Hello,

We make servo axes and motors and sell them through automation dealers, mostly to builders of packaging and handling machines. We need a brushless servo motor with a holding brake and a multi-turn absolute encoder, for vertical and belt-driven axes. We expect to sell 3,000 a year.

It must give 26.8 N m continuously at standstill, 62 N m peak, 3,500 rpm at most and 5.1 kW rated. Our drive runs on 460 V three-phase and gives 20 A rms continuously, 52 A rms at peak, and 24 V DC for the brake. The motor stands on a plate 305 mm square, in air of 40 °C. With the power off it must hold 28 N m, with no more than half a degree of play at the shaft.

The mounting is IEC 60072 FF165: pilot 130 j6, four 12 mm holes on a 165 mm circle. The shaft end is 28 j6 x 60, with an 8 x 7 x 40 key and an M10 thread. Belts pull with 1,200 N at its middle, and couplings push inward with 400 N. Bearings should last 20,000 hours at 2,250 rpm. Our cables have M23 x 1 plugs, 9-pole for power and 17-pole for feedback. Fitters must be able to lead them toward the machine or away from it without opening the motor.

With the connectors pointing either way along the shaft, the motor may reach 285 mm behind its mounting face, and be 160 mm wide and 220 mm high. One fitter lifts it, so 20 kg at most. IP50 is enough now, but leave room for a shaft seal, which some dealers will want later.

Factory cost should stay under 900 euros. We have turning, milling, grinding, presses, a winding room and a paint line. Established suppliers cover castings, forgings, extrusions, mouldings, sheet metal, rubber, springs, gears, heat treatment and plating.

Regards,
Product manager, drives

## Design

**What the torque asks of the copper**

Standstill is the hardest continuous case, because all the heat comes from the copper and must leave through the case and the mounting plate. The rated point is easier on the winding: 5,100 W at 3,000 rpm is 16.2 N m.

I choose twelve tooth coils and eight poles. At 0.98 N m per ampere of amplitude, 26.8 N m takes 27.3 A, or 19.3 A rms, just inside the drive's 20 A. Each coil has 21 turns of two 1.5 mm wires. With 20 turns the current would be 20.3 A rms, too much for the drive. At 3,500 rpm, 21 turns take about 316 V of the 375 V that a phase has. With 30 turns that becomes 452 V, and the speed is lost.

The hot winding loses about 209 W at stall and the released brake 20 W. At roughly 4 W/K the case settles near 99 °C and the winding near 122 °C. At some shaft angles one phase takes two thirds of the heat. Its rise above the case then doubles from 23 to 46 K, which makes 145 °C, so wire, liners and resin are class H. Thermal switches for 150 °C would leave only 5 K; these open at 160 °C.

**Spending 285 mm of length**

Turned backward, the connector mouths are the rearmost points, at 218 + 57 = 275 mm. A core of 108 mm, with 24 turns a coil, would bring them to 257 mm. But its copper loses 252 W, and at the worst shaft angles one phase reaches 174 °C, where its switch has long opened. A fourth 42 mm row of magnets would let the motor run cooler, but puts the mouths at 317 mm. A distributed winding, with crossing end turns of some 30 mm at each end, reaches about 310 mm. Tooth coils stand out only 12.3 mm. So the core keeps to three rows, 126 mm in all, and works hard.

**A stator that opens for winding**

A closed ring with 3.6 mm slot mouths is slow to wind, and the needle's path costs copper. Separate teeth wind well but must be lined up again. I shear the yoke behind each slot up to a thin hinge. The bonded pack opens as a chain, is wound, then rolled shut and welded at one seam. The 350 laminations are 0.35 mm M270-35A, because the field alternates at 233 Hz at top speed. At 1,050,000 a year they earn a progressive die.

Moulded PPS-GF40 insulators cap the teeth. A ring of the same plastic holds the links between coils in three grooves.

**A rotor that goes through the bore**

The rotor is 82.8 mm across in an 84 mm bore, which leaves 0.6 mm of air. Its brake hub is 58.5 mm across, so the rotor can be finished and balanced outside the motor, then slid in.

Twelve slots and eight poles cog every 15°, so three magnet rows, each turned 5° from the last, largely cancel it. Three pairs of keyways in one lamination set the angles. The rotor's flux is nearly steady, so its 63 sheets are plain 2 mm DC01, which serves the cost aim. A glass fibre band holds the magnets, and two steel rings take balancing screws.

**Belt pull on the shaft**

The belt acts 50.5 mm in front of the front bearing's centre, and the bearings are 192 mm apart. The front one carries 1,200 x 242.5 / 192 = 1,516 N, the rear one 316 N. With 400 N of thrust, the 6207 sees 0.56 x 1,516 + 2.3 x 400 = 1.77 kN. At a rating of 25.7 kN that gives (25.7 / 1.77)³ = 3,060 million turns, about 22,700 hours at 2,250 rpm.

The front bearing fixes the shaft. The rear 6205 slides in its seat under a wave spring, so that heat can lengthen shaft and frame unequally. The shaft is C45, with its seats ground.

**A brake round a bearing**

Placed end to end, brake and rear bearing would add about 18 mm. That puts the connector mouths at 293 mm, past the 285 mm allowed. The brake body instead has a 60 mm bore and sits round the bearing's hub.

Twelve springs of 98 N press a lined disc between armature and fixed plate. At a friction of 0.4 it holds 12 x 98 x 2 x 0.4 x 0.0437 = 41 N m; at a poor 0.3 it still holds 31 N m. Play is 0.1 mm at the splines' 27.75 mm radius and 0.1 mm at the spacers' 53.5 mm, together 0.31°.

The body is turned from mild steel, which carries the flux. Armature and plate are laser cut and ground; the disc is laser cut and broached. At 3,000 a year, none of these needs a press tool.

**Getting the leads past the brake**

The phase and thermal leads start in front of the brake and end behind it. Loose leads pulled through while the rear joint closes could be pinched or touch the rotor, out of sight. So the connection ring carries two masts, which pass through notches in the brake and end in sockets that face windows in the rear wall. No loose lead crosses the joint while it closes. The plugs go in afterwards, in plain view.

**The frame**

The frame is aluminium, about 3.3 kg of it. Cast iron is 2.7 times as dense and would add some 5.5 kg, past the 20 kg limit.

The middle has one section from end to end, so it is a sawn 6063-T6 extrusion, cheaper than a third cored casting. It is shrunk onto the stator with 0.22 mm of interference. At 130 °C about 0.055 mm is left, estimated to hold 820 N m against the 62 N m peak.

The ends are gravity die cast in A356. The flange is 14 mm thick, and pressure casting tends to leave pores in such sections, just where seats are turned. The thin rear cover suits pressure die casting in A380. Spigots of 131.98 mm centre both ends. Four short M6 screws hold the front shield, and four long tie bolts clamp shield, housing and rear casting together.

The front hub has an empty seat, 76 mm across and 7 mm deep, for the later shaft seal.

**Encoder, connectors and cables**

The encoder is bought, a type for 120 °C with a hollow shaft. A thin steel tether keeps its body from turning and gives way to run-out. The encoder reaches into a dome on the cover.

Connectors on the side would break the 160 mm width. A straight receptacle on top, 38 mm high with its base, would leave 36 mm for plug and cable bend under the 220 mm limit. Two swivelling right-angle receptacles on top solve both. Phases, earth and brake use the power connector; encoder and thermal switches use the other.

**Order of building, and service**

The wound stator goes into the hot housing. The finished rotor, with front shield and both bearings, slides in from the front. The brake is put together with its disc centred on an arbor, then screwed into the rear housing. As the rear closes, masts, bearing, splines, spigot and dowel enter one after another. Encoder, connectors, plugs and cover follow. In service, six cover screws give access to the encoder and every inner plug. The brake comes out with the rear housing.

**Check against the brief**

- 26.8 N m at standstill: calculated within the drive's current, 19.3 of 20 A rms. That leaves under 4% on a calculated 0.98 N m per ampere, so this figure must be measured; temperatures to be tested, above all at the shaft angles where one phase takes two thirds of the heat. By calculation that phase stays near 145 °C, 46 K above a case at 99 °C and 15 K below the point where its thermal switch opens. The star splice is still a 10 mm² size, but its three tails bring 3 x 2 x 1.77 = 10.6 mm² of copper. Before release it must become the next size up, and its fit in the ring's groove must be checked.
- 62 N m peak: about 66 N m estimated at 73 A amplitude, a thin margin; to be tested.
- 3,500 rpm: met by calculation, 316 of 375 V.
- 5.1 kW: to be tested. The encoder may reach about 114 °C of its 120 °C, the tightest thermal margin.
- Holding 28 N m: not yet certain. At the low friction it is 31 N m with a new gap, but 30 N m at the worn gap of 0.35 mm, 7% to spare on an assumed friction. Hot, worn brakes must be tested before release; if they slip below 28 N m, springs and coil must be made stronger.
- Play of half a degree: met, 0.31°.
- Bearing life: fatigue life met by calculation, 22,700 hours; the life of the sealed-in grease at about 110 °C is to be tested. Only its tight fit holds the front inner ring against inward thrust, an estimated 2.7 kN against 400 N.
- Flange, shaft end and M23 plugs: met, with pilot 130 j6, four 12 mm holes on 165 mm, shaft 28 j6 x 60, key 8 x 7 x 40, M10 thread, and 9 and 17 poles on M23 x 1.
- Multi-turn absolute encoder: met, 4,096 turns. Whether the drive reads its signals, and the cables match its contacts, is still to be asked of the product manager.
- Cable direction: met; each connector swings 180°. Pointing sideways, they stand outside the 160 mm.
- Length: met, 275 mm with the connectors backward, 261 mm with them forward.
- Width and height: met, 144.6 and 199.8 mm.
- Mass: to be weighed. The pieces add up to about 19.5 kg, which leaves little below 20.
- IP50: to be tested. Room for a shaft seal: met, but 30 x 76 mm is not a usual catalogue size, so the seal must be made to order. The shaft's 30 mm land isn't hardened in the model yet; for a lip at 5.5 m/s it must be.
- Cost: not costed, so staying under 900 euros isn't shown; suppliers' prices and our own work must be added up before release. The extruded housing, plain rotor sheet and untooled brake plates serve it.

The case is too hot to touch at full load, and continuous torque falls with speed as iron loss is added. So a hot-surface warning label sits on each side of the housing, and the manual, still to be written, must call for a guard on the machine that keeps hands off the case and leaves the cooling air free.

design.py (build123d, millimetres) builds the pieces and their assembly, and ends with product, the parts list, where each made piece names the folder of its shop programs. Its other words: bodies: what moves as one, the first standing still; joins: how the copies of a body hold; joints: a tree, each at 0 in the pose drawn; holds_by: the pair that keeps a setting, or hand, or load; stops: copies that meet at the end of a range; springs: their two ends; cables: drawn only; order: each copy with the way it comes from, and how far; show: about six seconds of the product at work; stands: false if it is held, hung or bolted down; mounted: what a wall, door or bench holds; part_of: the larger machine; in_place: wound, tied or threaded where it sits; carries: the load of its use; yearly: how many are made in a year; spec: the ratings, loads, sizes and flows of such a product; drives: what moves each axis; tools: tool points with their payload. Part 1 of 3:

FILE: design.py
"""Brushless servo motor with holding brake and multi-turn encoder, 165 mm frame.

Round pieces are built along z. A station (.._AT) is a distance behind the mounting face.
"""
from functools import cache
from math import acos, copysign, cos, degrees, pi, radians, sin, tan

from build123d import *


# Flange: IEC 60072 FF165, pilot 130 j6
FLANGE, FLANGE_T, FLANGE_R = 143.5, 14, 7
HALF = FLANGE / 2
BOLT_CIRCLE, BOLT_HOLE = 165, 12
PILOT_D, PILOT_H, PILOT_BORE = 130, 3.1, 118
HUB_RING_D, HUB_D = 88, 96
WEB_W, WEB_AT, POCKET_AT = 26, 2.5, 14
SEAL_SEAT_D, SEAL_SEAT_AT = 76, 7
SCREW_OUT, SCREW_SIDE = 65.5, 37.5
NOTCH_R, NOTCH_AT, NOTCH_SLOPE, HEAD_SEAT_R = 6.2, 8, 50, 5.6
SHIELD_BACK_AT, SHIELD_HUB_D, SHIELD_HUB_AT, SHOULDER_BORE = 18, 81, 32, 64

# Castings and fits
STOCK, DRAFT, CAST_DRAFT, CORE_DRAFT, LEAD_IN, EDGE_BREAK = 1.2, 1, 1.5, 3, 0.5, 0.3
CLEAR = {3: 3.4, 4: 4.5, 5: 5.5, 6: 6.6}
PITCH = {3: 0.5, 4: 0.7, 5: 0.8, 6: 1, 10: 1.5}
SPIGOT_D, SPIGOT_L, SPIGOT_BORE = 131.98, 7, 124  # 132 h6, in the housing's H7
ORING_D, ORING_CORD, GROOVE_W, GROOVE_FROM, RAMP, RAMP_L = 129, 2, 2.65, 2.5, 0.7, 1.6  # squeezed 25%

# Stator housing: one eighth of the section as (out, side, corner radius)
HOUSING_L = 182
HOUSING_EIGHTH = [(HALF, 17.5, 1.5), (65.5, 25.5, 1.5), (65.5, 29.5, 1.5), (HALF, 31, 1.5), (HALF, 43.5, 2.5), (55.5, 44.5, 3)]
STATOR_SEAT_D, HOUSING_BORE, REGISTER_L = 132, 130, 8
SHIELD_THREAD_L = 16
GUIDE_WAY, GUIDE_W, GUIDE_R = 255, 4, 63.7  # a rib behind the stator seat clocks the connection ring
DOWEL_XY, DOWEL_D, DOWEL_L, DOWEL_OUT, DOWEL_PLAY = (35.5, 66), 4, 12, 5, 0.2  # clocks the rear housing
TIE_L, TIE_SHANK_D, TIE_END_L, TIE_HEAD_D, TIE_HEAD_H, TIE_KEY, TIE_SOCKET_L = 198, 5.35, 18, 10, 6, 5, 3.3
REAR_AT = FLANGE_T + HOUSING_L

# Rear housing, z from its joint face
REAR_L, PLATFORM_Y, WING_X = 43, 74, 71.3
REAR_HALF = [(45.7, 75.2), (46.5, 55.5), (65, 34), (WING_X, 32), (WING_X, -33.5), (68, -39.5), (50.5, -55.5), (34, -62.5), (33, -69.5)]
PAD_W, PAD_H = 40, 1
EAR_L, EAR_Y, FOOT_L, TIE_THREAD_L = 19, 43.3, 7, 12
ROOM_HALF = [(15, 60.5), (16, 70), (37, 70), (37.5, 58), (56.5, 35.5), (56.5, 20), (66, 14), (66, -14), (56.5, -20), (56.5, -42.8), (47.5, -51), (16, -64.5),
             (12, -64.5), (5, -55)]  # encoder room, with a land for each screw and a bay under each port
WALL_FROM, WALL_TO, MOUNT_TOP, WALL_HOLE = 26, 30, 30.5, 42
REAR_HUB_D, REAR_HUB_FROM, WAVE_GROOVE_D, WAVE_GROOVE_W = 59.9, 8, 53.2, 4
WINDOW = [(17, 69), (17, 31), (29, 29), (42, 48), (36.2, 57), (36, 69)]  # under each port, through the wall
BAY_FLOOR, POWER_WAY, SIGNAL_WAY, BUSH_WALL = 13, 60, 120, 0.8
COVER_SCREWS = [(63.5, 25), (0, 67.5), (-63.5, 25), (-63.5, -25), (0, -62), (63.5, -25)]
COVER_THREAD_L, STAND_OFF_D, SPOT_D = 10, 7.2, 12
TETHER_X, TETHER_TOP = 36, 31.5
EARTH_XY, EARTH_TOP, EARTH_THREAD_L, LUG_WAY, LUG_L, LUG_T, WASHER_T = (48, 15), 38, 8.5, 112, 15, 0.8, 0.5
GASKET_SHEET, GASKET_T = 2, 1.35  # foam, squeezed 32% when the cover's stand-offs seat
COVER_T, COVER_INSET, DOME_D, DOME_H, DOME_WALL, DOME_SLOPE = 3, 1.7, 102, 18, 2.6, 15
COVER_AT = REAR_AT + REAR_L + GASKET_T

# Swivelling M23 receptacles, z from the platform
CONNECTOR_X, CONNECTOR_AT, CONNECTOR_H, MOUTH = 26.5, 218, 36, 57
BASE_W, BASE_T, BASE_SCREWS, NECK_D, NECK_H = 35, 7, 29, 32, 15
BARREL_D, BARREL_L, COLLAR_D, LIP_T = 27, 31, 30, 1.5
NOSE_D, NOSE_PITCH, NOSE_L, BARREL_BORE, NOSE_RING_D = 23, 1, 9, 20, 25  # the cable plug's nut goes on this M23 x 1 thread; the nose is 4 slimmer than the barrel for it
ELBOW_W, ELBOW_BACK, ELBOW_TOP = 23, 18, 54
ELBOW_BORE, PORT_D, PORT_DEPTH, PORT_THREAD_L, INSERT_DEPTH, PIN_L = 20, 15, 7, 6, 14, 33
POWER_PINS = [(6.2 * cos(radians(a)), 6.2 * sin(radians(a))) for a in (60, 0, 120, 180)]  # earth, A, B, C
BRAKE_PINS = [(1.6, -2.8), (-1.6, -2.8), (4.1, -5), (0, -6.2), (-4.1, -5)]  # F, G, E, H, L
SIGNAL_PINS = [(r * sin(2 * pi * k / n), r * cos(2 * pi * k / n)) for r, n in ((6.4, 11), (3.3, 5), (0, 1)) for k in range(n)]

# Shaft: extension 28 j6 x 60, key DIN 6885 8 x 7 x 40, end thread M10
SHAFT_D, SHAFT_L, END_THREAD_L = 28, 60, 22
KEY_W, KEY_H, KEY_L, KEY_DEPTH, KEYWAY_L = 8, 7, 40, 4, 47
LAND_D, CENTRE_D = 30, {10: 10.8, 4: 4.8}
COLLAR_SHAFT_D, CORE_SEAT_D, RELIEF_D, HUB_SEAT_D, TAIL_D, STUB_D = 44, 40, 38, 30, 20, 12
SHRINK, BEARING_GRIP, SLIP = 0.04, 0.015, 0.02  # interference and play on the diameter
SOLD_KEY_W, KEYWAY_W = KEY_W - 0.02, KEY_W - 0.04  # key 8 h9, tight in a slot of 8 P9
RELIEF_AT, HUB_AT, HUB_L, CLIP_AT, TAIL_AT, STUB_AT, SHAFT_END = 168, 180, 20, 200.1, 221, 227, 239
CORE_KEY_AT, CORE_KEY_L, HUB_KEY_AT, HUB_KEY_L, STUB_THREAD_L = 44, 110, 181, 18, 10
CORE_KEY_WAYS = (0, 180)  # two opposite keys keep the rotor in balance
CLIP_T, CLIP_GROOVE_D, CLIP_GROOVE_W = 1.5, 28.6, 1.6  # DIN 471 30 x 1.5

# Bearings: bore, outside, width, outside of the inner ring
FRONT_BEARING, FRONT_BEARING_AT = (35, 72, 17, 46.5), 12  # 6207-2RS C3 on m5, which holds 2.7 kN of thrust: 22,700 hours at 1200 N and 2250 rpm
REAR_BEARING, REAR_BEARING_AT = (25, 52, 15, 33.6), 205  # 6205-2RS C3 on m5
SEAL_T, WAVE_T = 1.2, 0.6
RING_T, RING_GROOVE_D, RING_GROOVE_W = 2.5, 75, 2.65  # DIN 472 72 x 2.5

# Stator: 12 tooth coils of 21 turns, 2 x 1.5 mm wire (just the 42 wires pack into a coil's side), four in series to a phase, in star, 0.126 ohm a phase.
# Hot: 2.03 mWb a turn x 84 turns x 0.96 for skew x 4 pole pairs x 1.5 = 0.98 N m/A; 73 A give 66 N m; 3500 rpm takes 316 of the 375 V that a phase has.
# 26.8 N m takes 27.3 A and 209 W, the brake 20 W: on a 305 mm plate (4 W/K in all) the case reaches 99 C in air of 40 C, and the winding 122 C.
# Where one phase takes two thirds of the heat, it reaches 145 C.
CORE_AT, CORE_L, STATOR_SHEET, STATOR_SHEETS, TEETH = 36, 126, 0.35, 350, 12
STATOR_GRIP = 0.22  # the housing is shrunk on at 200 C; with all at 130 C, 0.055 is left, which carries 820 N m
STATOR_BORE, TOOTH_W, TIP_X, YOKE_X, SLOT_MOUTH, SLOT_R = 84, 11, 43.2, 59, 3.6, 0.6
HINGE_R, HINGE_HOLE, SLIT_W = 64.7, 1.2, 0.02  # the teeth hang together as a chain, which is wound opened out
PEG_R, PEG_D, PEG_L, FOOT_W, FOOT_END = 60.5, 2.5, 3, 8, 64.4
LINER_T, LINER_PLAY, LINER_LAP, CUFF = 0.25, 0.05, 5, 2.5
COIL_IN, COIL_OUT, COIL_GAP = 43.5, 58.4, 0.4
SADDLE_T, SADDLE_R, CHEEK_T, CHEEK_IN_W, CHEEK_H, EAR_T, CHEEK_OUT_W, CHEEK_GAP = 2.8, 1.5, 1.2, 18.6, 7, 1.5, 24, 18
CORE_END = CORE_AT + CORE_L
SHEET_PITCH = (CORE_L - STATOR_SHEET) / (STATOR_SHEETS - 1)  # a sheet with its insulating coat and bond line

# Connection ring, z from the core's end: a groove for each phase's sleeved links, and two masts that bring the leads past the brake
DECK_Z, DECK_T, SKIRT_IN, SKIRT_OUT = 12.8, 1.5, 63.2, 64.8
LINK_D, TRACKS, TRACK_W, TRACK_RIB, DIVE_ARC, LANE_R, LANE_ARC = 3.6, (51.5, 46.5, 41.5), 3.8, 1.2, 40, 56.6, 48
MAST_IN, MAST_OUT, MAST_W, MAST_WALL, MAST_RIB, MAST_DRAFT, LANE_PITCH, TENON_L = 54.2, 60.5, 18, 1.9, 1.6, 0.5, 5.5, 3
SOCKET_AT, SOCKET_L, SOCKET_IN, TONGUE_L, PLUG_HEAD_L, PLUG_EXIT, PLUG_KEYS = 204, 13, 53, 6, 11, 3, (-4, 4)
BRAKE_SOCKET_OUT, BRAKE_TONGUE_L, BRAKE_PLUG_L = 0.5, 4, 7
PHASE_COILS, THERMAL_COILS, STAR_WAY = (30, 60, 90), (90, 120, 150), 28
SWITCH_T, SWITCH_W, SWITCH_L, BARRIER_T, CREEPAGE, SIGNAL_D = 3.2, 6, 8.9, 0.4, 5, 1.4
SPLICE_W, SPLICE_L, SLEEVE_T = 12, 7.5, 0.5
DECK_TOP = DECK_Z + DECK_T
MAST_WAYS = (POWER_WAY, SIGNAL_WAY)

# Rotor: 8 poles in three rows, 0.6 of air, 0.0041 kg m2. Each row sits on another of the lamination's three pairs of keyways, and so 5 degrees on from the last.
POLES, ROWS, SKEW, ROTOR_SHEET = 8, 3, 5, 2
ROTOR_CORE_D, RIB_W, RIB_H, LIGHTEN_D, LIGHTEN_R, PACK_KEYWAY_W, PACK_KEYWAY_TOP = 70, 2, 1, 4, 28, 8.1, 23.3
MAGNET_T, MAGNET_EDGE, MAGNET_ARC, BAND_T = 6.1, 2.4, 41, 0.3
BALANCE_D, BALANCE_T, BALANCE_R, BALANCE_HOLES, BALANCE_THREAD = 61, 5, 25.25, 12, 5  # an M5 x 5 set screw corrects 13 g mm; G2.5 allows 20 a plane
PACK_KEYWAYS = [180 / POLES + (row - 1) * (360 / POLES + SKEW) for row in range(ROWS)]
CORE_SEAT_AT = CORE_AT - BALANCE_T
ROW_L = CORE_L / ROWS
ROW_SHEETS = round(ROW_L / ROTOR_SHEET)

# Brake: 12 springs x 98 N x 2 faces x 43.7 mm hold 41 N m at the lining's friction of 0.4, and 31 N m at 0.3. It has 0.3 degrees of backlash.
# Coil 690 turns of 0.45 mm, 20 ohm: hot and at 21.6 V it pulls 1900 N across the new gap, and still releases at a gap of 0.35.
BRAKE_D, BRAKE_BORE, BRAKE_L, BRAKE_CIRCLE_R = 118, 60, 25, 53.5
COIL_ROOM_IN, COIL_ROOM_OUT, COIL_ROOM_L, LEAD_HOLE = 75, 96, 19.5, 7
AIR_GAP, ARMATURE_T, PLATE_T, PLATE_BORE = 0.2, 5.8, 4.8, 72
CARRIER_T, LINING_T, LINING_D, LINING_BORE = 2, 1, 97, 77
SPRING_D, SPRING_WIRE, SPRING_COILS, SPRING_FREE, SPRING_POCKET_D, SPRING_POCKET_L, SPRING_SIDE = 8, 1.5, 9, 25.7, 8.4, 20, 11
SPACER_D, SPACER_PLAY, SPACER_WAYS, MOUNT_WAYS = 8, 0.1, (30, 150, 270), (90, 210, 330)
HEAD_ROOM_D, HEAD_ROOM_L, MOUNT_THREAD_L = 7.6, 4.5, 10
PASS_FLOOR, PASS_W, PASS_R, PLATE_PASS_W = 51, 22, 5.5, 32  # notches for the two masts
MODULE, SPLINES, SPLINE_L, SPLINE_LEAD, BACKLASH, HUB_BOSS_D, KEYWAY_TOP = 1.5, 37, 14, 3, 0.05, 44, 18.3  # the splines run on inside the armature
CARRIER_BORE = 54  # passes over the rear bearing
BRAKE_AT = REAR_AT + WALL_FROM - BRAKE_L
ARMATURE_AT = BRAKE_AT - AIR_GAP - ARMATURE_T
LINING_AT = ARMATURE_AT - CARRIER_T - 2 * LINING_T
SPRING_FITTED = SPRING_POCKET_L + AIR_GAP
SPACER_L = BRAKE_AT - LINING_AT  # each set is faced to suit its armature and lined disc, within 0.02
SPRING_WAYS = sorted(way + side * SPRING_SIDE for way in SPACER_WAYS + MOUNT_WAYS for side in (-1, 1))
COIL_ROOM_R = (COIL_ROOM_IN + COIL_ROOM_OUT) / 4

# Encoder, z from its front face
ENCODER_AT, ENCODER_D, ENCODER_L, ENCODER_SHAFT_D, ENCODER_SCREW_Z = 230, 51, 27, 18, 17
BOARD_Z, BOARD_T, PLUG_Z, PLUG_Y, PLUG_L, PLUG_GRIP = 15, 1.2, 21.5, 22, 10, 0.04
LEAF_OUT, LEAF_SCREW_Z = 28, 9  # the pads for the tether

# Encoder tether, z from its frame's front face
TETHER_T, TETHER_BEND, TETHER_BORE, LEAF_W, LEAF_END, TETHER_NECK = 0.3, 1.5, 36, 10, 4, 3
STRAP_W, STRAP_L, STRAP_GAP, STRAP_R, TETHER_FOOT_D = 1.2, 40, 5.4, 1, 9
TETHER_AT = REAR_AT + TETHER_TOP
LEAF_SCREW_H = ENCODER_AT + LEAF_SCREW_Z - TETHER_AT

UP = (Align.CENTER, Align.CENTER, Align.MIN)
DOWN = (Align.CENTER, Align.CENTER, Align.MAX)
SIGNS = [(1, 1), (-1, 1), (-1, -1), (1, -1)]
SHIELD_SCREWS = [(i * SCREW_SIDE, j * SCREW_OUT) for i, j in SIGNS]
TIE_BOLTS = [(i * SCREW_OUT, j * SCREW_SIDE) for i, j in SIGNS]
BASE_HOLES = [(side * CONNECTOR_X + i * BASE_SCREWS / 2, CONNECTOR_AT - REAR_AT + j * BASE_SCREWS / 2) for side in (1, -1) for i, j in SIGNS]


def polar(radius, angle):
    return radius * cos(radians(angle)), radius * sin(radians(angle))


def rounded(corners):
    """A polygon from (x, y) or (x, y, corner radius)."""
    clockwise = sum(a[0] * b[1] - a[1] * b[0] for a, b in zip(corners, corners[1:] + corners[:1])) < 0
    face = Face(Wire.make_polygon([c[:2] for c in corners[::-1 if clockwise else 1]]))
    for radius in sorted({c[2] for c in corners if len(c) > 2}):
        vertices = face.vertices()
        face = face.fillet_2d(radius, [vertices.sort_by_distance((*c[:2], 0))[0] for c in corners if c[2:] == (radius,)])
    return face


def section(points):
    """A half section from (radius, z), to be revolved about z."""
    return Plane.XZ * rounded(points)


def at_height(z, face):
    return Pos(0, 0, z) * face


def ring_section(bore, outside, z0, z1, chamfer_in=0.0, chamfer_out=0.0):
    a, b = bore / 2, outside / 2
    inner = [(a + chamfer_in, z1), (a, z1 - chamfer_in), (a, z0 + chamfer_in), (a + chamfer_in, z0)] if chamfer_in else [(a, z1), (a, z0)]
    outer = [(b - chamfer_out, z0), (b, z0 + chamfer_out), (b, z1 - chamfer_out), (b - chamfer_out, z1)] if chamfer_out else [(b, z0), (b, z1)]
    return section(inner + outer)


def drill_depth(size, thread_l):
    return thread_l + 2 * PITCH[size]


def tapped(size, thread_l):
    """A blind tapped hole from z = 0 down: thread at its major diameter, then the tap drill and its point."""
    core, depth = (size - PITCH[size]) / 2, drill_depth(size, thread_l)
    profile = [(0, 0), (size / 2, 0), (size / 2, -thread_l), (core, -thread_l), (core, -depth), (0, -depth - core * tan(radians(20)))]
    return Solid.revolve(section(profile), 360, Axis.Z)


def spigot_waste(face, way):
    """What the lathe takes round a spigot with its O-ring groove; it stands on z = face and points along way."""
    r, groove = SPIGOT_D / 2, ORING_D / 2
    steps = [(110, 0), (r, 0), (r, GROOVE_FROM), (groove, GROOVE_FROM), (groove, GROOVE_FROM + GROOVE_W), (r, GROOVE_FROM + GROOVE_W),
             (r, SPIGOT_L - LEAD_IN), (r - LEAD_IN, SPIGOT_L), (SPIGOT_BORE / 2 - 1, SPIGOT_L), (SPIGOT_BORE / 2 - 1, SPIGOT_L + 2), (110, SPIGOT_L + 2)]
    return section([(radius, face + way * z) for radius, z in steps])


# ---------------------------------------------------------------- housings

def pocket_sketch():
    """One of the four pockets between hub, pilot ring and webs."""
    with BuildSketch() as pocket:
        Circle(PILOT_BORE / 2 - 0.6)
        Circle(HUB_D / 2, mode=Mode.SUBTRACT)
        with Locations((0, WEB_W / 2 / cos(radians(45)))):
            Rectangle(HALF, HALF, 45, align=(Align.MIN, Align.MIN), mode=Mode.INTERSECT)
        fillet(pocket.vertices(), 2)
    return pocket.sketch


def notch_sketch(hand, radius):
    """A screw notch in the flange's upper edge: one wall upright, one sloping toward the middle."""
    wall, top = SCREW_SIDE + radius, HALF + 3
    apex = SCREW_OUT - radius / tan(radians(90 - NOTCH_SLOPE) / 2)
    return rounded([(hand * wall, top), (hand * (wall - (top - apex) / tan(radians(NOTCH_SLOPE))), top), (hand * wall, apex, radius)])


@cache
def front_shield_casting():
    pilot, spigot, seal, seat = PILOT_D / 2 + STOCK, SPIGOT_D / 2 + STOCK, SEAL_SEAT_D / 2 - STOCK, FRONT_BEARING[1] / 2 - STOCK
    back, top, end, shoulder = FLANGE_T + STOCK, -PILOT_H - STOCK, FLANGE_T + SPIGOT_L + STOCK, FRONT_BEARING_AT + FRONT_BEARING[2] - STOCK
    with BuildPart() as shield:
        with BuildSketch(Plane.XY.offset(back)):
            RectangleRounded(FLANGE, FLANGE, FLANGE_R)
        extrude(amount=-(back + STOCK), taper=CAST_DRAFT)
        # Pilot ring in front; spigot and bearing hub behind
        revolve(section([(0, top), (pilot, top), (pilot + 0.2, -STOCK, 1.5), (pilot + 2, -STOCK), (pilot + 2, 0), (0, 0)]), Axis.Z)
        revolve(section([(0, FLANGE_T), (spigot + 2, FLANGE_T), (spigot + 2, back), (spigot + 0.3, back, 1.5), (spigot, end), (SPIGOT_BORE / 2 + 0.3, end),
                         (SPIGOT_BORE / 2, SHIELD_BACK_AT, 1.5), (SHIELD_HUB_D / 2, SHIELD_BACK_AT, 2), (SHIELD_HUB_D / 2 - 0.6, SHIELD_HUB_AT, 0.8),
                         (0, SHIELD_HUB_AT)]), Axis.Z)
        # Recess with the raised hub ring, and the cored bore
        revolve(section([(0, top), (PILOT_BORE / 2 + 0.4, top), (PILOT_BORE / 2, WEB_AT, 0.5), (HUB_RING_D / 2 + 0.3, WEB_AT, 1.5), (HUB_RING_D / 2, -STOCK),
                         (seal, -STOCK), (seal - 0.4, SEAL_SEAT_AT - STOCK), (seat, SEAL_SEAT_AT - STOCK), (seat - 0.8, shoulder, 1.2), (SHOULDER_BORE / 2, shoulder),
                         (SHOULDER_BORE / 2 - 0.3, SHIELD_HUB_AT), (0, SHIELD_HUB_AT)]), Axis.Z, mode=Mode.SUBTRACT)
        with BuildPart(mode=Mode.PRIVATE) as pocket:
            extrude(at_height(WEB_AT, pocket_sketch()), POCKET_AT - WEB_AT, taper=CORE_DRAFT)
            fillet(pocket.edges().group_by(Axis.Z)[-1], 1.2)
        with BuildPart(mode=Mode.PRIVATE) as notches:
            for hand in (1, -1):
                extrude(at_height(-STOCK, notch_sketch(hand, NOTCH_R)), NOTCH_AT, taper=CORE_DRAFT)
        with PolarLocations(0, 4):
            add([pocket.part, *notches.solids()], mode=Mode.SUBTRACT)
        with Locations((0, 0, -STOCK)), PolarLocations(BOLT_CIRCLE / 2, 4, 45):
            Cone(BOLT_HOLE / 2 - STOCK, BOLT_HOLE / 2 - STOCK - 0.7, back + STOCK, align=UP, mode=Mode.SUBTRACT)
    return shield.part


def make_front_shield():
    pilot, seal, seat, groove = PILOT_D / 2, SEAL_SEAT_D / 2, FRONT_BEARING[1] / 2, RING_GROOVE_D / 2
    shoulder = FRONT_BEARING_AT + FRONT_BEARING[2]
    with BuildPart() as shield:
        add(front_shield_casting())
        # Mounting face and pilot
        revolve(section([(110, 0), (pilot, 0), (pilot, LEAD_IN - PILOT_H), (pilot - LEAD_IN, -PILOT_H), (PILOT_BORE / 2 - 1, -PILOT_H),
                         (PILOT_BORE / 2 - 1, -5), (110, -5)]), Axis.Z, mode=Mode.SUBTRACT)
        # Hub ring, seal seat, ring groove and bearing seat
        revolve(section([(0, -5), (HUB_D / 2, -5), (HUB_D / 2, 0), (seal + LEAD_IN, 0), (seal, LEAD_IN), (seal, SEAL_SEAT_AT),
                         (seat + LEAD_IN, SEAL_SEAT_AT), (seat, SEAL_SEAT_AT + LEAD_IN), (seat, FRONT_BEARING_AT - RING_GROOVE_W),
                         (groove, FRONT_BEARING_AT - RING_GROOVE_W), (groove, FRONT_BEARING_AT), (seat, FRONT_BEARING_AT), (seat, shoulder), (0, shoulder)]),
                Axis.Z, mode=Mode.SUBTRACT)
        revolve(spigot_waste(FLANGE_T, 1), Axis.Z, mode=Mode.SUBTRACT)
        with PolarLocations(BOLT_CIRCLE / 2, 4, 45):
            Hole(BOLT_HOLE / 2)
        with BuildSketch(Plane.XY.offset(NOTCH_AT)), PolarLocations(0, 4):  # the notches' floors are milled for the screw heads
            add([notch_sketch(hand, HEAD_SEAT_R) for hand in (1, -1)])
        extrude(amount=-2 * STOCK, mode=Mode.SUBTRACT)
        with Locations(SHIELD_SCREWS + TIE_BOLTS):
            Hole(CLEAR[6] / 2)
    return shield.part


def housing_corners():
    quarter = HOUSING_EIGHTH + [(y, x, r) for x, y, r in reversed(HOUSING_EIGHTH)]
    upper = quarter + [(-x, y, r) for x, y, r in reversed(quarter)]
    return upper + [(x, -y, r) for x, y, r in reversed(upper)]


def housing_bore_sketch():
    """The bore as extruded, with its guide rib."""
    with BuildSketch() as bore:
        Circle(HOUSING_BORE / 2)
        with Locations(polar(GUIDE_R, GUIDE_WAY)):
            RectangleRounded(GUIDE_W, GUIDE_W, 0.6, GUIDE_WAY, align=(Align.MIN, Align.CENTER), mode=Mode.SUBTRACT)
    return bore.sketch


def make_stator_housing():
    seat, shoulder, dowel_depth = STATOR_SEAT_D / 2, CORE_END - FLANGE_T, DOWEL_L - DOWEL_OUT + 0.8
    with BuildPart() as housing:
        extrude(rounded(housing_corners()), HOUSING_L)
        extrude(housing_bore_sketch(), HOUSING_L, mode=Mode.SUBTRACT)
        # Stator seat up to its shoulder, and the register of the rear housing, each with a ramp for its O-ring
        for end, way, depth in ((0, 1, shoulder), (HOUSING_L, -1, REGISTER_L)):
            revolve(section([(0, end), (seat + RAMP, end), (seat, end + way * RAMP_L), (seat, end + way * depth), (0, end + way * depth)]), Axis.Z, mode=Mode.SUBTRACT)
        with Locations(TIE_BOLTS):
            Hole(CLEAR[6] / 2, 2 * HOUSING_L)
        with Locations(SHIELD_SCREWS):
            add(tapped(6, SHIELD_THREAD_L), rotation=(180, 0, 0), mode=Mode.SUBTRACT)
        with Locations((*DOWEL_XY, HOUSING_L)):
            Hole(DOWEL_D / 2, dowel_depth)
            with Locations((0, 0, -dowel_depth)):
                Cone(0, DOWEL_D / 2, 0.3 * DOWEL_D, align=DOWN, mode=Mode.SUBTRACT)
    return housing.part


def make_tie_bolt():
    """An M6 socket screw long enough to clamp the housing between both ends; its shank stays at the thread's pitch diameter."""
    shank, head = TIE_SHANK_D / 2, TIE_HEAD_D / 2
    with BuildPart() as bolt:
        revolve(section([(0, -TIE_L), (3, -TIE_L), (3, TIE_END_L - TIE_L), (shank, TIE_END_L - TIE_L), (shank, 0), (head, 0), (head, TIE_HEAD_H - LEAD_IN),
                         (head - LEAD_IN, TIE_HEAD_H), (0, TIE_HEAD_H)]), Axis.Z)
        with BuildSketch(Plane.XY.offset(TIE_HEAD_H)):
            RegularPolygon(TIE_KEY / 2, 6, major_radius=False)
        extrude(amount=-TIE_SOCKET_L, mode=Mode.SUBTRACT)
    return bolt.part


def rear_sketch(inset=0.0, radius=2.0, raised=0.0):
    """The rear housing's outline, drawn in by inset; raised is stock on the platform."""
    half = [(REAR_HALF[0][0], REAR_HALF[0][1] + raised), *REAR_HALF[1:]]
    face = rounded(half + [(-x, y) for x, y in reversed(half)])
    if inset:
        face = Face(face.outer_wire().offset_2d(-inset, kind=Kind.INTERSECTION))
    return rounded([(v.X, v.Y, radius) for v in (e.position_at(0) for e in face.outer_wire().order_edges())])


def room_sketch():
    return rounded([(x, y, 2.8) for x, y in ROOM_HALF] + [(-x, y, 2.8) for x, y in reversed(ROOM_HALF)])


def brake_room_section(inner):
    """The cored room round the bearing hub; inner closes it toward the axis."""
    return section([(SPIGOT_BORE / 2 + 0.5, -SPIGOT_L - STOCK), (SPIGOT_BORE / 2 - 0.4, WALL_FROM - STOCK, 1.5), *inner, (0, -SPIGOT_L - STOCK)])


@cache
def rear_housing_casting():
    spigot, hub, seat = SPIGOT_D / 2 + STOCK, REAR_HUB_D / 2 + STOCK, REAR_BEARING[1] / 2 - STOCK
    back, floor, end, hub_end = REAR_L + STOCK, WALL_FROM - STOCK, -SPIGOT_L - STOCK, REAR_HUB_FROM - STOCK
    with BuildPart() as housing:
        extrude(at_height(-STOCK, rear_sketch(raised=STOCK)), back + STOCK, taper=CAST_DRAFT)
        # Raised side pads, and an ear for each tie bolt
        for side in (1, -1):
            pad = [(WING_X - 3, PAD_W / 2 + 4), (WING_X + PAD_H, PAD_W / 2), (WING_X + PAD_H, -PAD_W / 2), (WING_X - 3, -PAD_W / 2 - 4)]
            extrude(at_height(-STOCK, rounded([(side * x, y) for x, y in pad])), back + STOCK, taper=CAST_DRAFT)
        with BuildSketch(Plane.XY.offset(-STOCK)):
            RectangleRounded(2 * WING_X, 2 * EAR_Y, 5)
        extrude(amount=EAR_L + STOCK, taper=CAST_DRAFT)
        with BuildSketch(Plane.XY.offset(-STOCK)):  # the foot backs the housing's two lower ribs
            RectangleRounded(2 * EAR_Y, WING_X, 2.5, align=(Align.CENTER, Align.MAX))
        extrude(amount=FOOT_L + STOCK, taper=CAST_DRAFT)
        # Spigot, brake room and bearing hub
        revolve(section([(0, 0), (spigot + 2, 0), (spigot + 2, -STOCK), (spigot + 0.3, -STOCK, 1.5), (spigot, end), (0, end)]), Axis.Z)
        revolve(brake_room_section([(hub + 0.7, floor, 1.5), (hub, hub_end), (seat, hub_end), (seat - 0.7, floor, 1.5), (WALL_HOLE / 2 + 0.4, floor),
                                    (WALL_HOLE / 2, WALL_TO), (0, WALL_TO)]), Axis.Z, mode=Mode.SUBTRACT)
        # Encoder room with its bosses
        with BuildPart(mode=Mode.SUBTRACT) as room:
            extrude(at_height(back, room_sketch()), WALL_TO - back, taper=2 * DRAFT)
            fillet(room.edges().group_by(Axis.Z)[0], 1.2)
        with Locations((0, 0, WALL_TO)):
            with Locations((TETHER_X, 0), (-TETHER_X, 0)):
                Cone(4.8, 4.3, TETHER_TOP + STOCK - WALL_TO, align=UP)
            with Locations(brake_places(MOUNT_WAYS)):
                Cone(5.5, 5.3, MOUNT_TOP + STOCK - WALL_TO, align=UP)
            with Locations(EARTH_XY):
                Cone(5.5, 5, EARTH_TOP + STOCK - WALL_TO, align=UP)
        for side in (1, -1):  # a window for each mast; outside the brake room it goes on down, as a bay under the port
            extrude(at_height(WALL_TO + 1, rounded([(side * x, y, 2.8) for x, y in WINDOW])), BAY_FLOOR - WALL_TO - 1, taper=CAST_DRAFT, mode=Mode.SUBTRACT)
    return housing.part


def make_rear_housing():
    seat, hub, brake = REAR_BEARING[1] / 2 + SLIP / 2, REAR_HUB_D / 2, BRAKE_D / 2 + 0.5
    platform = Plane((0, PLATFORM_Y, 0), x_dir=(-1, 0, 0), z_dir=(0, 1, 0))
    with BuildPart() as housing:
        add(rear_housing_casting())
        revolve(spigot_waste(0, -1), Axis.Z, mode=Mode.SUBTRACT)
        # Hub end, sliding bearing seat and the groove that keeps the wave spring; brake pilot and seat
        revolve(section([(0, 0), (hub + 2, 0), (hub + 2, REAR_HUB_FROM), (seat + LEAD_IN, REAR_HUB_FROM), (seat, REAR_HUB_FROM + LEAD_IN), (seat, WALL_FROM), (0, WALL_FROM)]),
                Axis.Z, mode=Mode.SUBTRACT)
        revolve(ring_section(WALL_HOLE, WAVE_GROOVE_D, WALL_FROM - WAVE_GROOVE_W, WALL_FROM), Axis.Z, mode=Mode.SUBTRACT)
        revolve(section([(hub - LEAD_IN, REAR_HUB_FROM), (brake, REAR_HUB_FROM), (brake, WALL_FROM), (hub, WALL_FROM), (hub, REAR_HUB_FROM + LEAD_IN)]),
                Axis.Z, mode=Mode.SUBTRACT)
        with Locations(DOWEL_XY):
            Hole((DOWEL_D + DOWEL_PLAY) / 2, DOWEL_OUT + 1)
        with Locations(TIE_BOLTS):
            add(tapped(6, TIE_THREAD_L), rotation=(180, 0, 0), mode=Mode.SUBTRACT)
        with Locations(brake_places(MOUNT_WAYS, MOUNT_TOP)):
            Cylinder(SPOT_D / 2, STOCK, align=UP, mode=Mode.SUBTRACT)
            Hole(CLEAR[5] / 2, MOUNT_TOP - WALL_FROM)
        # Cover face, tether bosses and earth point
        split(bisect_by=Plane.XY.offset(REAR_L), keep=Keep.BOTTOM)
        with Locations([(x, y, REAR_L) for x, y in COVER_SCREWS]):
            add(tapped(4, COVER_THREAD_L), mode=Mode.SUBTRACT)
        with Locations((TETHER_X, 0, TETHER_TOP), (-TETHER_X, 0, TETHER_TOP)):
            Cylinder(SPOT_D / 2, STOCK, align=UP, mode=Mode.SUBTRACT)
            Hole(3 / 2, TETHER_TOP - WALL_FROM)  # M3, through the wall
        with Locations((*EARTH_XY, EARTH_TOP)):
            Cylinder(SPOT_D / 2, STOCK, align=UP, mode=Mode.SUBTRACT)
            add(tapped(4, EARTH_THREAD_L), mode=Mode.SUBTRACT)
        # Connector platform
        split(bisect_by=platform, keep=Keep.BOTTOM)
        with Locations(platform):
            with Locations([(side * CONNECTOR_X, CONNECTOR_AT - REAR_AT) for side in (1, -1)]):
                Hole(PORT_D / 2, PORT_DEPTH)
            with Locations(BASE_HOLES):
                add(tapped(3, PORT_THREAD_L), mode=Mode.SUBTRACT)
    return housing.part


def make_rear_cover():
    """The stand-offs stop the cover on the gasket; they stay bare, and earth it."""
    dome, top, lean = DOME_D / 2, COVER_T + DOME_H, DOME_H * tan(radians(DOME_SLOPE))
    inside = dome - DOME_WALL / cos(radians(DOME_SLOPE))
    with BuildPart() as cover:
        extrude(rear_sketch(COVER_INSET, 2.5), COVER_T, taper=CORE_DRAFT)
        fillet(cover.edges().group_by(Axis.Z)[-1], 1)
        revolve(section([(0, 0), (dome + 3, 0), (dome + 3, COVER_T), (dome, COVER_T, 2), (dome - lean, top, 5), (0, top)]), Axis.Z)
        revolve(section([(0, 0), (inside + lean * COVER_T / DOME_H, 0), (inside - lean * (1 - DOME_WALL / DOME_H), top - DOME_WALL, 5 - DOME_WALL), (0, top - DOME_WALL)]),
                Axis.Z, mode=Mode.SUBTRACT)
        with Locations([(x, y, -GASKET_T) for x, y in COVER_SCREWS]):
            Cone(STAND_OFF_D / 2 - 0.1, STAND_OFF_D / 2, GASKET_T, align=UP)
            Cone(CLEAR[4] / 2, CLEAR[4] / 2 + 0.3, COVER_T + GASKET_T, align=UP, mode=Mode.SUBTRACT)
    return cover.part


def gasket_sketch():
    """The seal runs inside the screws; a notch clears each stand-off."""
    width = STAND_OFF_D + 0.4
    with BuildSketch() as gasket:
        add(rear_sketch(COVER_INSET, 2.5))
        add(room_sketch(), mode=Mode.SUBTRACT)
        for x, y in COVER_SCREWS:
            outward = (copysign(width, x), 0) if x else (0, copysign(width, y))
            SlotCenterPoint((x + outward[0], y + outward[1]), (x, y), width, mode=Mode.SUBTRACT)
    return gasket.sketch


def make_cover_gasket():
    with BuildPart() as gasket:
        extrude(gasket_sketch(), GASKET_SHEET)
    return gasket.part


def make_port_bush():  # keeps the leads off the drilled edge; its flange stands on z = 0
    bore, outside, length = PORT_D / 2 - BUSH_WALL, PORT_D / 2, PORT_DEPTH - 1
    with BuildPart() as bush:
        revolve(section([(bore, 1, 0.6), (bore, -length), (outside, -length), (outside, 0), (outside + 1.5, 0), (outside + 1.5, 1)]), Axis.Z)
    return bush.part


# ---------------------------------------------------------------- stator

def beside(x, gap):
    """The y, in a tooth's frame, that keeps that gap to the middle of the slot."""
    return x * tan(pi / TEETH) - gap / cos(pi / TEETH)


def in_slot(points):
    """Points of a tooth's frame, turned into that of the slot beside it, which lies about the x axis."""
    c, s = polar(1, 180 / TEETH)
    return [(x * c + y * s, y * c - x * s, *r) for x, y, *r in points]


def other_side(points):
    return [(x, -y, *r) for x, y, *r in reversed(points)]


def slot_outline():
    """The slot with its mouth run out into the bore."""
    half = [(STATOR_BORE / 2 - 1, -SLOT_MOUTH / 2), *in_slot([(TIP_X, beside(TIP_X, SLOT_MOUTH / 2)), (TIP_X, TOOTH_W / 2, SLOT_R), (YOKE_X, TOOTH_W / 2, SLOT_R)])]
    return [*half, (YOKE_X / cos(pi / TEETH), 0), *other_side(half)]


def make_stator_lamination():
    """The yoke is sheared behind each slot, up to a hole that leaves a hinge at the rim. One hinge of the bonded pack is broken to open the chain"""
    with BuildPart() as lamination:
        with BuildSketch():
            Circle((STATOR_SEAT_D + STATOR_GRIP) / 2)
            Circle(STATOR_BORE / 2, mode=Mode.SUBTRACT)
            with PolarLocations(0, TEETH, 180 / TEETH):
                add(rounded(slot_outline()), mode=Mode.SUBTRACT)
            with PolarLocations(HINGE_R, TEETH, 180 / TEETH):
                Circle(HINGE_HOLE / 2, mode=Mode.SUBTRACT)
                Rectangle(HINGE_R - YOKE_X, SLIT_W, align=(Align.MAX, Align.CENTER), mode=Mode.SUBTRACT)
            with PolarLocations(PEG_R, TEETH):
                Circle(PEG_D / 2, mode=Mode.SUBTRACT)
        extrude(amount=STATOR_SHEET)
    return lamination.part


def liner_face(inset):
    """One face of half a liner: from the lap under the yoke, down between the coils, across the mouth, and round tip, tooth and yoke."""
    tip, side, yoke, gap = TIP_X + inset, TOOTH_W / 2 + inset, YOKE_X - inset, LINER_PLAY + inset
    lap = yoke - LINER_T - LINER_PLAY
    return in_slot([(lap, beside(YOKE_X, LINER_LAP)), (lap, beside(lap, gap)), (tip, beside(tip, gap)), (tip, side, SLOT_R - inset), (yoke, side, SLOT_R - inset)])


def make_slot_liner():
    """After winding, its two flaps are folded right round the coils: they shut the slot's mouth and part the phases. It stands out of the core at both ends."""
    faces = [[*liner_face(inset), ((YOKE_X - inset) / cos(pi / TEETH), 0), *other_side(liner_face(inset))] for inset in (0, LINER_T)]
    with BuildPart() as liner:
        extrude(rounded(faces[0] + faces[1][::-1]), CORE_L + 2 * CUFF)
    return liner.part


def make_tooth_insulator():
    """The tooth runs along x; the underside lies on the core's end, inside the liners' cuffs."""
    with BuildPart() as insulator:
        with Locations(((TIP_X + YOKE_X) / 2, 0)):
            Box(YOKE_X - TIP_X + CHEEK_T, TOOTH_W, SADDLE_T, align=UP)
        fillet(insulator.edges().filter_by(Axis.X).group_by(Axis.Z)[-1], SADDLE_R)
        with BuildSketch(), Locations((YOKE_X + EAR_T / 2, 0)):  # sill
            Rectangle(EAR_T, CHEEK_GAP + 1)
        extrude(amount=SADDLE_T, taper=DRAFT)
        with BuildSketch(), Locations((FOOT_END, 0)):  # foot on the yoke
            RectangleRounded(FOOT_W, FOOT_W, 1, align=(Align.MAX, Align.CENTER))
        extrude(amount=SADDLE_T, taper=DRAFT)
        with BuildSketch():
            with Locations((TIP_X - CHEEK_T / 2, 0)):
                Rectangle(CHEEK_T, CHEEK_IN_W)
        extrude(amount=SADDLE_T + 4.5, taper=DRAFT)
        with BuildSketch():  # a thermal switch fits between these two ears
            with Locations([(YOKE_X + EAR_T / 2, side * (CHEEK_OUT_W + CHEEK_GAP) / 4) for side in (1, -1)]):
                Rectangle(EAR_T, (CHEEK_OUT_W - CHEEK_GAP) / 2)
        extrude(amount=SADDLE_T + CHEEK_H, taper=DRAFT)
        with Locations((PEG_R, 0)):
            Cone(PEG_D / 2 - 0.15, PEG_D / 2 - 0.05, PEG_L, align=DOWN)
    return insulator.part


def make_stator_coil():
    """A coil on the tooth along x, about the middle of the core."""
    core_w, core_l = TOOTH_W + 2 * LINER_T, CORE_L + 2 * SADDLE_T
    with BuildPart() as coil:
        for x in (COIL_IN, COIL_OUT):
            width = 2 * beside(x, COIL_GAP)
            build = (width - core_w) / 2
            with BuildSketch(Plane.YZ.offset(x)):
                RectangleRounded(width, core_l + 2 * build, build + SADDLE_R)
        loft(ruled=True)
        with BuildSketch(Plane.YZ):
            RectangleRounded(core_w, core_l, SADDLE_T - CUFF)
        extrude(amount=YOKE_X, mode=Mode.SUBTRACT)
    return coil.part


def sector(radius, width, middle, arc):
    """A piece of a ring, with round ends."""
    with BuildSketch() as slot:
        SlotArc(Edge.make_three_point_arc(*(polar(radius, middle + f * arc / 2) for f in (-1, 0, 1))), width)
    return slot.sketch


def make_mast():
    """A back wall and two ribs, on the x axis; a lead lies in each lane, and the ribs run on as tenons."""
    height, rib_l = SOCKET_AT - CORE_END - DECK_TOP, MAST_OUT - MAST_IN - MAST_WALL / 2
    with BuildPart() as mast:
        with BuildSketch(Plane.XY.offset(DECK_TOP)) as wall, Locations((MAST_OUT, 0)):
            Rectangle(MAST_WALL, MAST_W, align=(Align.MAX, Align.CENTER))
        extrude(amount=height, taper=MAST_DRAFT)
        with BuildSketch(Plane.XY.offset(DECK_TOP)) as ribs, Locations([(MAST_IN, side * LANE_PITCH / 2) for side in (1, -1)]):
            Rectangle(rib_l, MAST_RIB, align=(Align.MIN, Align.CENTER))
        extrude(amount=height + TENON_L, taper=MAST_DRAFT)
        for root in (wall, ribs):
            extrude(root.sketch, -DECK_T)
    return mast.part


def make_connection_ring():
    """A cap over the coil ends. Its skirt stands on the yoke and keeps all wires from the housing; the links dive to their coils through slots in the deck."""
    inside, lean = TRACKS[-1] - TRACK_W / 2 - TRACK_RIB, 0.2
    ribs = [TRACKS[0] + (TRACK_W + TRACK_RIB) / 2] + [track - (TRACK_W + TRACK_RIB) / 2 for track in TRACKS]
    with BuildPart() as ring:
        revolve(section([(inside, DECK_Z), (SKIRT_IN, DECK_Z, 0.4), (SKIRT_IN + lean, 0), (SKIRT_OUT - lean, 0), (SKIRT_OUT, DECK_TOP), (inside, DECK_TOP)]), Axis.Z)
        for r in ribs:
            root, tip = TRACK_RIB / 2, TRACK_RIB / 2 - 0.06
            revolve(section([(r - root, DECK_TOP), (r + root, DECK_TOP), (r + tip, DECK_TOP + TRACK_W), (r - tip, DECK_TOP + TRACK_W)]), Axis.Z)
        with BuildSketch(Plane.XY.offset(DECK_Z)):
            for track, first in zip(TRACKS, PHASE_COILS):
                with PolarLocations(0, TEETH // len(PHASE_COILS)):
                    add(sector(track, TRACK_W, first, DIVE_ARC))
            add([sector(LANE_R, 2 * (MAST_OUT - MAST_WALL - LANE_R), way, LANE_ARC) for way in MAST_WAYS])
        extrude(amount=DECK_T, mode=Mode.SUBTRACT)
        with Locations([Rot(0, 0, way) for way in MAST_WAYS]):
            add(make_mast())
        with BuildSketch(Plane.XY.offset(DECK_TOP)), Locations(polar(TRACKS[1], STAR_WAY)):  # bed of the star splice
            Rectangle(SPLICE_W, 2 * SPLICE_L, STAR_WAY)
        extrude(amount=TRACK_W, taper=-DRAFT, mode=Mode.SUBTRACT)
        # The skirt is notched over the insulators' feet, and slotted for the housing's guide rib
        with PolarLocations(SKIRT_IN, TEETH):
            Box(FOOT_W, FOOT_W + 0.3, SADDLE_T + 0.1, align=UP, mode=Mode.SUBTRACT)
        with BuildSketch(), Locations(polar(SKIRT_OUT, GUIDE_WAY)):
            Rectangle(GUIDE_W + 1, GUIDE_W + 1, GUIDE_WAY)
        extrude(amount=DECK_TOP, taper=DRAFT, mode=Mode.SUBTRACT)
    return ring.part


def tongue_sketch(key, grip=0.0):
    """The section of a plug's tongue about the x axis; its keying rib lies at y = key."""
    with BuildSketch() as tongue:
        with Locations((LANE_R + 0.4, 0)):
            Rectangle(4.6 + grip, MAST_W - 2.4 + grip)
            with Locations((-2.3, key)):
                Rectangle(1.4, 1.6)
    return tongue.sketch


def make_mast_socket(key):
    """It goes on the mast's two tenons."""
    with BuildPart() as socket:
        with BuildSketch(), Locations((MAST_OUT, 0)):
            RectangleRounded(MAST_OUT - SOCKET_IN, MAST_W, 1, align=(Align.MAX, Align.CENTER))
        extrude(amount=SOCKET_L)
        with Locations((0, 0, CORE_END - SOCKET_AT)):
            add(make_mast(), mode=Mode.SUBTRACT)
        extrude(at_height(SOCKET_L, tongue_sketch(key)), -TONGUE_L, mode=Mode.SUBTRACT)
    return socket.part


def make_mast_plug(key):
    """Its leads leave the head sideways, toward the port."""
    with BuildPart() as plug:
        with BuildSketch(), Locations((MAST_OUT, 0)):
            RectangleRounded(MAST_OUT - SOCKET_IN, MAST_W, 1, align=(Align.MAX, Align.CENTER))
        extrude(amount=PLUG_HEAD_L)
        extrude(tongue_sketch(key, PLUG_GRIP), LEAD_IN - TONGUE_L)
    return plug.part


def make_splice_sleeve():
    """A cap round the star splice, open toward the three tails."""
    with BuildPart() as sleeve:
        Box(SPLICE_W + 2 * SLEEVE_T, SPLICE_L + SLEEVE_T, TRACK_W, align=UP)
        with Locations((0, -SLEEVE_T / 2, SLEEVE_T)):
            Box(SPLICE_W, SPLICE_L, TRACK_W - 2 * SLEEVE_T, align=UP, mode=Mode.SUBTRACT)
    return sleeve.part


def make_switch_barrier():
    """A flat sleeve along y, which reaches past the thermal switch at both ends."""
    with BuildPart() as barrier:
        with BuildSketch(Plane.XZ), Locations((0, SWITCH_L / 2)):
            RectangleRounded(SWITCH_T + 2 * BARRIER_T, SWITCH_L + 2 * BARRIER_T, 2 * BARRIER_T)
            Rectangle(SWITCH_T, SWITCH_L, mode=Mode.SUBTRACT)
        extrude(amount=SWITCH_W / 2 + CREEPAGE, both=True)
    return barrier.part


def make_block(length, width, height, radius):
    with BuildPart() as block:
        with BuildSketch():
            RectangleRounded(length, width, radius)
        extrude(amount=height)
    return block.part


# ---------------------------------------------------------------- rotor

def shaft_steps():
    """(diameter, from, to) of each step, from the tip back."""
    seat_at, collar_at = FRONT_BEARING_AT - 2, FRONT_BEARING_AT + FRONT_BEARING[2]
    return [(SHAFT_D, -SHAFT_L, 0), (LAND_D, 0, seat_at), (FRONT_BEARING[0] + BEARING_GRIP, seat_at, collar_at), (COLLAR_SHAFT_D, collar_at, CORE_SEAT_AT),
            (CORE_SEAT_D + SHRINK, CORE_SEAT_AT, RELIEF_AT), (RELIEF_D, RELIEF_AT, HUB_AT), (HUB_SEAT_D - SLIP, HUB_AT, REAR_BEARING_AT),
            (REAR_BEARING[0] + BEARING_GRIP, REAR_BEARING_AT, TAIL_AT), (TAIL_D, TAIL_AT, STUB_AT), (STUB_D - SLIP, STUB_AT, SHAFT_END)]


def shaft_profile(stock=0.0, ground=()):
    """(radius, z) from tip to stub, with stock on the ground steps; each step has a lead-in on the side away from the collar."""
    points = []
    for d, z0, z1 in shaft_steps():
        more = stock * ((d, z0, z1) in ground)
        r, lead = d / 2 + more, {SHAFT_D: 2 * LEAD_IN, LAND_D: EDGE_BREAK}.get(d, LEAD_IN) + more
        if z1 < CORE_SEAT_AT:
            points += [(r - lead, z0), (r, z0 + lead), (r, z1)]
        elif z1 == CORE_SEAT_AT:
            points += [(r, z0), (r, z1)]
        else:
            points += [(r, z0), (r, z1 - lead), (r - lead, z1)]
    return points

def make_shaft():
    with BuildPart() as shaft:
        revolve(section([(0, -SHAFT_L), *shaft_profile(), (0, SHAFT_END)]), Axis.Z)
        revolve(ring_section(CLIP_GROOVE_D, CORE_SEAT_D, CLIP_AT, CLIP_AT + CLIP_GROOVE_W), Axis.Z, mode=Mode.SUBTRACT)
        with Locations((0, 0, -SHAFT_L)):
            add(tapped(10, END_THREAD_L), rotation=(180, 0, 0), mode=Mode.SUBTRACT)
            Cone(CENTRE_D[10] / 2, 0, CENTRE_D[10] / 2 / tan(radians(30)), align=UP, mode=Mode.SUBTRACT)
        with Locations((0, 0, SHAFT_END)):
            add(tapped(4, STUB_THREAD_L), mode=Mode.SUBTRACT)
            Cone(0, CENTRE_D[4] / 2, CENTRE_D[4] / 2 / tan(radians(30)), align=DOWN, mode=Mode.SUBTRACT)
        # Output keyway, open at the tip; closed keyways for the rotor packs and the brake hub
        keyways = [(SHAFT_D, -SHAFT_L, 2 * KEYWAY_L, 0), (HUB_SEAT_D, HUB_KEY_AT + HUB_KEY_L / 2, HUB_KEY_L, 0),
                   *((CORE_SEAT_D, CORE_KEY_AT + CORE_KEY_L / 2, CORE_KEY_L, way) for way in CORE_KEY_WAYS)]
        for d, middle, length, way in keyways:
            with BuildSketch(Plane.XZ.rotated((0, 0, way)).offset(KEY_DEPTH - d / 2)):
                with Locations((0, middle)):
                    SlotOverall(length, KEYWAY_W, rotation=90)
            extrude(amount=-KEY_H, mode=Mode.SUBTRACT)
    return shaft.part


def make_output_key():
    with BuildPart() as key:
        Box(SOLD_KEY_W, KEY_H, KEY_L, align=(Align.CENTER, Align.MIN, Align.MIN))
        chamfer(key.edges().filter_by(Axis.Z), 0.3)
    return key.part


def make_round_key(length):
    with BuildPart() as key:
        with BuildSketch(Plane.XZ):
            SlotOverall(length, SOLD_KEY_W, rotation=90)
        extrude(amount=-KEY_H)
    return key.part


def rotor_sketch():
    """The core with a rib between each two magnets."""
    with BuildSketch() as core:
        Circle(ROTOR_CORE_D / 2)
        with PolarLocations(ROTOR_CORE_D / 2, POLES, 180 / POLES):
            RectangleRounded(2 * RIB_H, RIB_W, 0.5)
    return core.sketch


def rotor_bore_sketch():
    with BuildSketch() as bore:
        Circle(CORE_SEAT_D / 2)
        for way in PACK_KEYWAYS:
            RectangleRounded(2 * PACK_KEYWAY_TOP, PACK_KEYWAY_W, 0.4, way)
    return bore.sketch


def make_rotor_lamination():
    with BuildPart() as lamination:
        extrude(rotor_sketch(), ROTOR_SHEET)
        extrude(rotor_bore_sketch(), ROTOR_SHEET, mode=Mode.SUBTRACT)
        with PolarLocations(LIGHTEN_R, POLES):
            Hole(LIGHTEN_D / 2)
    return lamination.part


def make_magnet():  # crowned
    seat = ROTOR_CORE_D / 2
    with BuildPart() as magnet:
        with BuildSketch():
            with BuildLine():
                under = ThreePointArc(polar(seat, -MAGNET_ARC / 2), (seat, 0), polar(seat, MAGNET_ARC / 2))
                crown = ThreePointArc(polar(seat + MAGNET_EDGE, -MAGNET_ARC / 2), (seat + MAGNET_T, 0), polar(seat + MAGNET_EDGE, MAGNET_ARC / 2))
                Line(under @ 0, crown @ 0)
                Line(under @ 1, crown @ 1)
            make_face()
        extrude(amount=ROW_L - 0.2)
    return magnet.part


def make_ring(bore, outside, length, chamfer_in=0.0, chamfer_out=0.0):
    with BuildPart() as ring:
        revolve(ring_section(bore, outside, 0, length, chamfer_in, chamfer_out), Axis.Z)
    return ring.part


def balance_places(z):
    return [(*polar(BALANCE_R, k * 360 / BALANCE_HOLES), z) for k in range(BALANCE_HOLES)]


def make_balance_ring():
    """One is shrunk on at each end of the packs. Its tapped holes take the set screws that the balancing machine calls for."""
    with BuildPart() as ring:
        revolve(ring_section(CORE_SEAT_D, BALANCE_D, 0, BALANCE_T, LEAD_IN, EDGE_BREAK), Axis.Z)
        with Locations(balance_places(BALANCE_T)):
            Hole(BALANCE_THREAD / 2)
    return ring.part


# ---------------------------------------------------------------- brake

def spline_sketch(root, tip, thinning):
    """Involute splines, 20 degrees, with a tooth on the x axis."""
    pitch = MODULE * SPLINES / 2
    base = pitch * cos(radians(20))
    involute = lambda r: tan(acos(min(base / r, 1))) - acos(min(base / r, 1))
    half = lambda r: degrees((pi * MODULE / 2 - thinning) / (2 * pitch) + involute(pitch) - involute(r))
    flank, step, edges = (root, pitch, tip), 360 / SPLINES, []
    for a in (k * step for k in range(SPLINES)):
        edges += [Edge.make_three_point_arc(*(polar(r, a - half(r)) for r in flank)),
                  Edge.make_three_point_arc(*(polar(tip, a + f * half(tip)) for f in (-1, 0, 1))),
                  Edge.make_three_point_arc(*(polar(r, a + half(r)) for r in reversed(flank))),
                  Edge.make_three_point_arc(*(polar(root, a + b) for b in (half(root), step / 2, step - half(root))))]
    return Face(Wire(edges))


def make_brake_hub():
    tip, bore = MODULE * (SPLINES / 2 + 1), HUB_SEAT_D / 2
    with BuildPart() as hub:
        extrude(at_height(HUB_L - SPLINE_L, spline_sketch(MODULE * (SPLINES / 2 - 1.25), tip, BACKLASH)), SPLINE_L)
        Cylinder(HUB_BOSS_D / 2, HUB_L, align=UP)
        # The teeth end in a cone that is smaller than the friction disc's bore, and so centres it
        revolve(section([(tip - SPLINE_LEAD, HUB_L), (tip + 1, HUB_L - SPLINE_LEAD - 1), (tip + 1, HUB_L)]), Axis.Z, mode=Mode.SUBTRACT)
        revolve(section([(0, 0), (bore + LEAD_IN, 0), (bore, LEAD_IN), (bore, HUB_L), (0, HUB_L)]), Axis.Z, mode=Mode.SUBTRACT)
        Box(KEYWAY_TOP, KEY_W, HUB_L, align=(Align.MIN, Align.CENTER, Align.MIN), mode=Mode.SUBTRACT)
    return hub.part


def carrier_bore_sketch():
    return spline_sketch(CARRIER_BORE / 2, MODULE * (SPLINES / 2 + 1.2), -BACKLASH)


def make_friction_disc():
    """The splined steel carrier; a lining is bonded on each face."""
    with BuildPart() as disc:
        Cylinder(LINING_D / 2, CARRIER_T, align=UP)
        extrude(carrier_bore_sketch(), CARRIER_T, mode=Mode.SUBTRACT)
    return disc.part


def brake_places(ways, z=0.0):
    return [(*polar(BRAKE_CIRCLE_R, way), z) for way in ways]


def pass_sketch(width):
    """The two notches in the brake's rim."""
    with BuildSketch() as notches:
        for way in MAST_WAYS:
            with Locations(polar(PASS_FLOOR, way)):
                RectangleRounded(3 * PASS_R, width, PASS_R, way, align=(Align.MIN, Align.CENTER))
    return notches.sketch


def make_brake_body():
    """The pole face is z = 0."""
    with BuildPart() as body:
        revolve(ring_section(BRAKE_BORE, BRAKE_D, 0, BRAKE_L, LEAD_IN, EDGE_BREAK), Axis.Z)
        revolve(ring_section(COIL_ROOM_IN, COIL_ROOM_OUT, 0, COIL_ROOM_L), Axis.Z, mode=Mode.SUBTRACT)
        with Locations(brake_places(SPRING_WAYS)):
            Cylinder(SPRING_POCKET_D / 2, SPRING_POCKET_L, align=UP, mode=Mode.SUBTRACT)
        with Locations(brake_places(SPACER_WAYS, BRAKE_L)):
            CounterBoreHole(CLEAR[4] / 2, HEAD_ROOM_D / 2, HEAD_ROOM_L)
        with Locations(brake_places(MOUNT_WAYS, BRAKE_L)):
            add(tapped(5, MOUNT_THREAD_L), mode=Mode.SUBTRACT)
        with Locations((*polar(COIL_ROOM_R, POWER_WAY), BRAKE_L)):
            Hole(LEAD_HOLE / 2)
        extrude(pass_sketch(PASS_W), BRAKE_L, mode=Mode.SUBTRACT)
    return body.part


def plate_sketch(bore, pass_w):
    with BuildSketch() as plate:
        Circle(BRAKE_D / 2)
        Circle(bore / 2, mode=Mode.SUBTRACT)
        add(pass_sketch(pass_w), mode=Mode.SUBTRACT)
    return plate.sketch


def make_brake_armature():
    with BuildPart() as armature:
        extrude(plate_sketch(BRAKE_BORE, PASS_W), ARMATURE_T)
        with Locations(brake_places(SPACER_WAYS)):
            Hole(SPACER_D / 2)
    return armature.part


def make_brake_plate():
    with BuildPart() as plate:
        extrude(plate_sketch(PLATE_BORE, PLATE_PASS_W), PLATE_T)
        with Locations(brake_places(SPACER_WAYS)):
            Hole(2)
    return plate.part


def brake_tongue_sketch(grip=0.0):
    """Round, with a flat for a key."""
    with BuildSketch() as tongue:
        Circle(LEAD_HOLE / 2 - 1 + grip / 2)
        split(bisect_by=Plane.YZ.offset(-1.8 - grip / 2))
    return tongue.sketch


def make_brake_socket():
    """It is potted with the coil, and is reached through the window; z = 0 is the back of the brake."""
    with BuildPart() as socket:
        with Locations((0, 0, COIL_ROOM_L - BRAKE_L)):
            Cylinder(LEAD_HOLE / 2 - SLIP, BRAKE_L - COIL_ROOM_L + BRAKE_SOCKET_OUT, align=UP)
        extrude(at_height(BRAKE_SOCKET_OUT, brake_tongue_sketch()), -BRAKE_TONGUE_L - LEAD_IN, mode=Mode.SUBTRACT)
    return socket.part


def make_brake_plug():
    with BuildPart() as plug:
        Cylinder(LEAD_HOLE / 2, BRAKE_PLUG_L, align=UP)
        extrude(brake_tongue_sketch(PLUG_GRIP), -BRAKE_TONGUE_L)
    return plug.part


def make_brake_spacer():
    return make_ring(CLEAR[4], SPACER_D - SPACER_PLAY, SPACER_L, 0, EDGE_BREAK)


def make_brake_spring():
    return make_ring(SPRING_D - 2 * SPRING_WIRE, SPRING_D, SPRING_FITTED)


# ---------------------------------------------------------------- encoder

TETHER_FEET = [(TETHER_X, 0), (-TETHER_X, 0)]
TETHER_FLAT = LEAF_OUT - TETHER_BEND  # where the leaves begin to bend
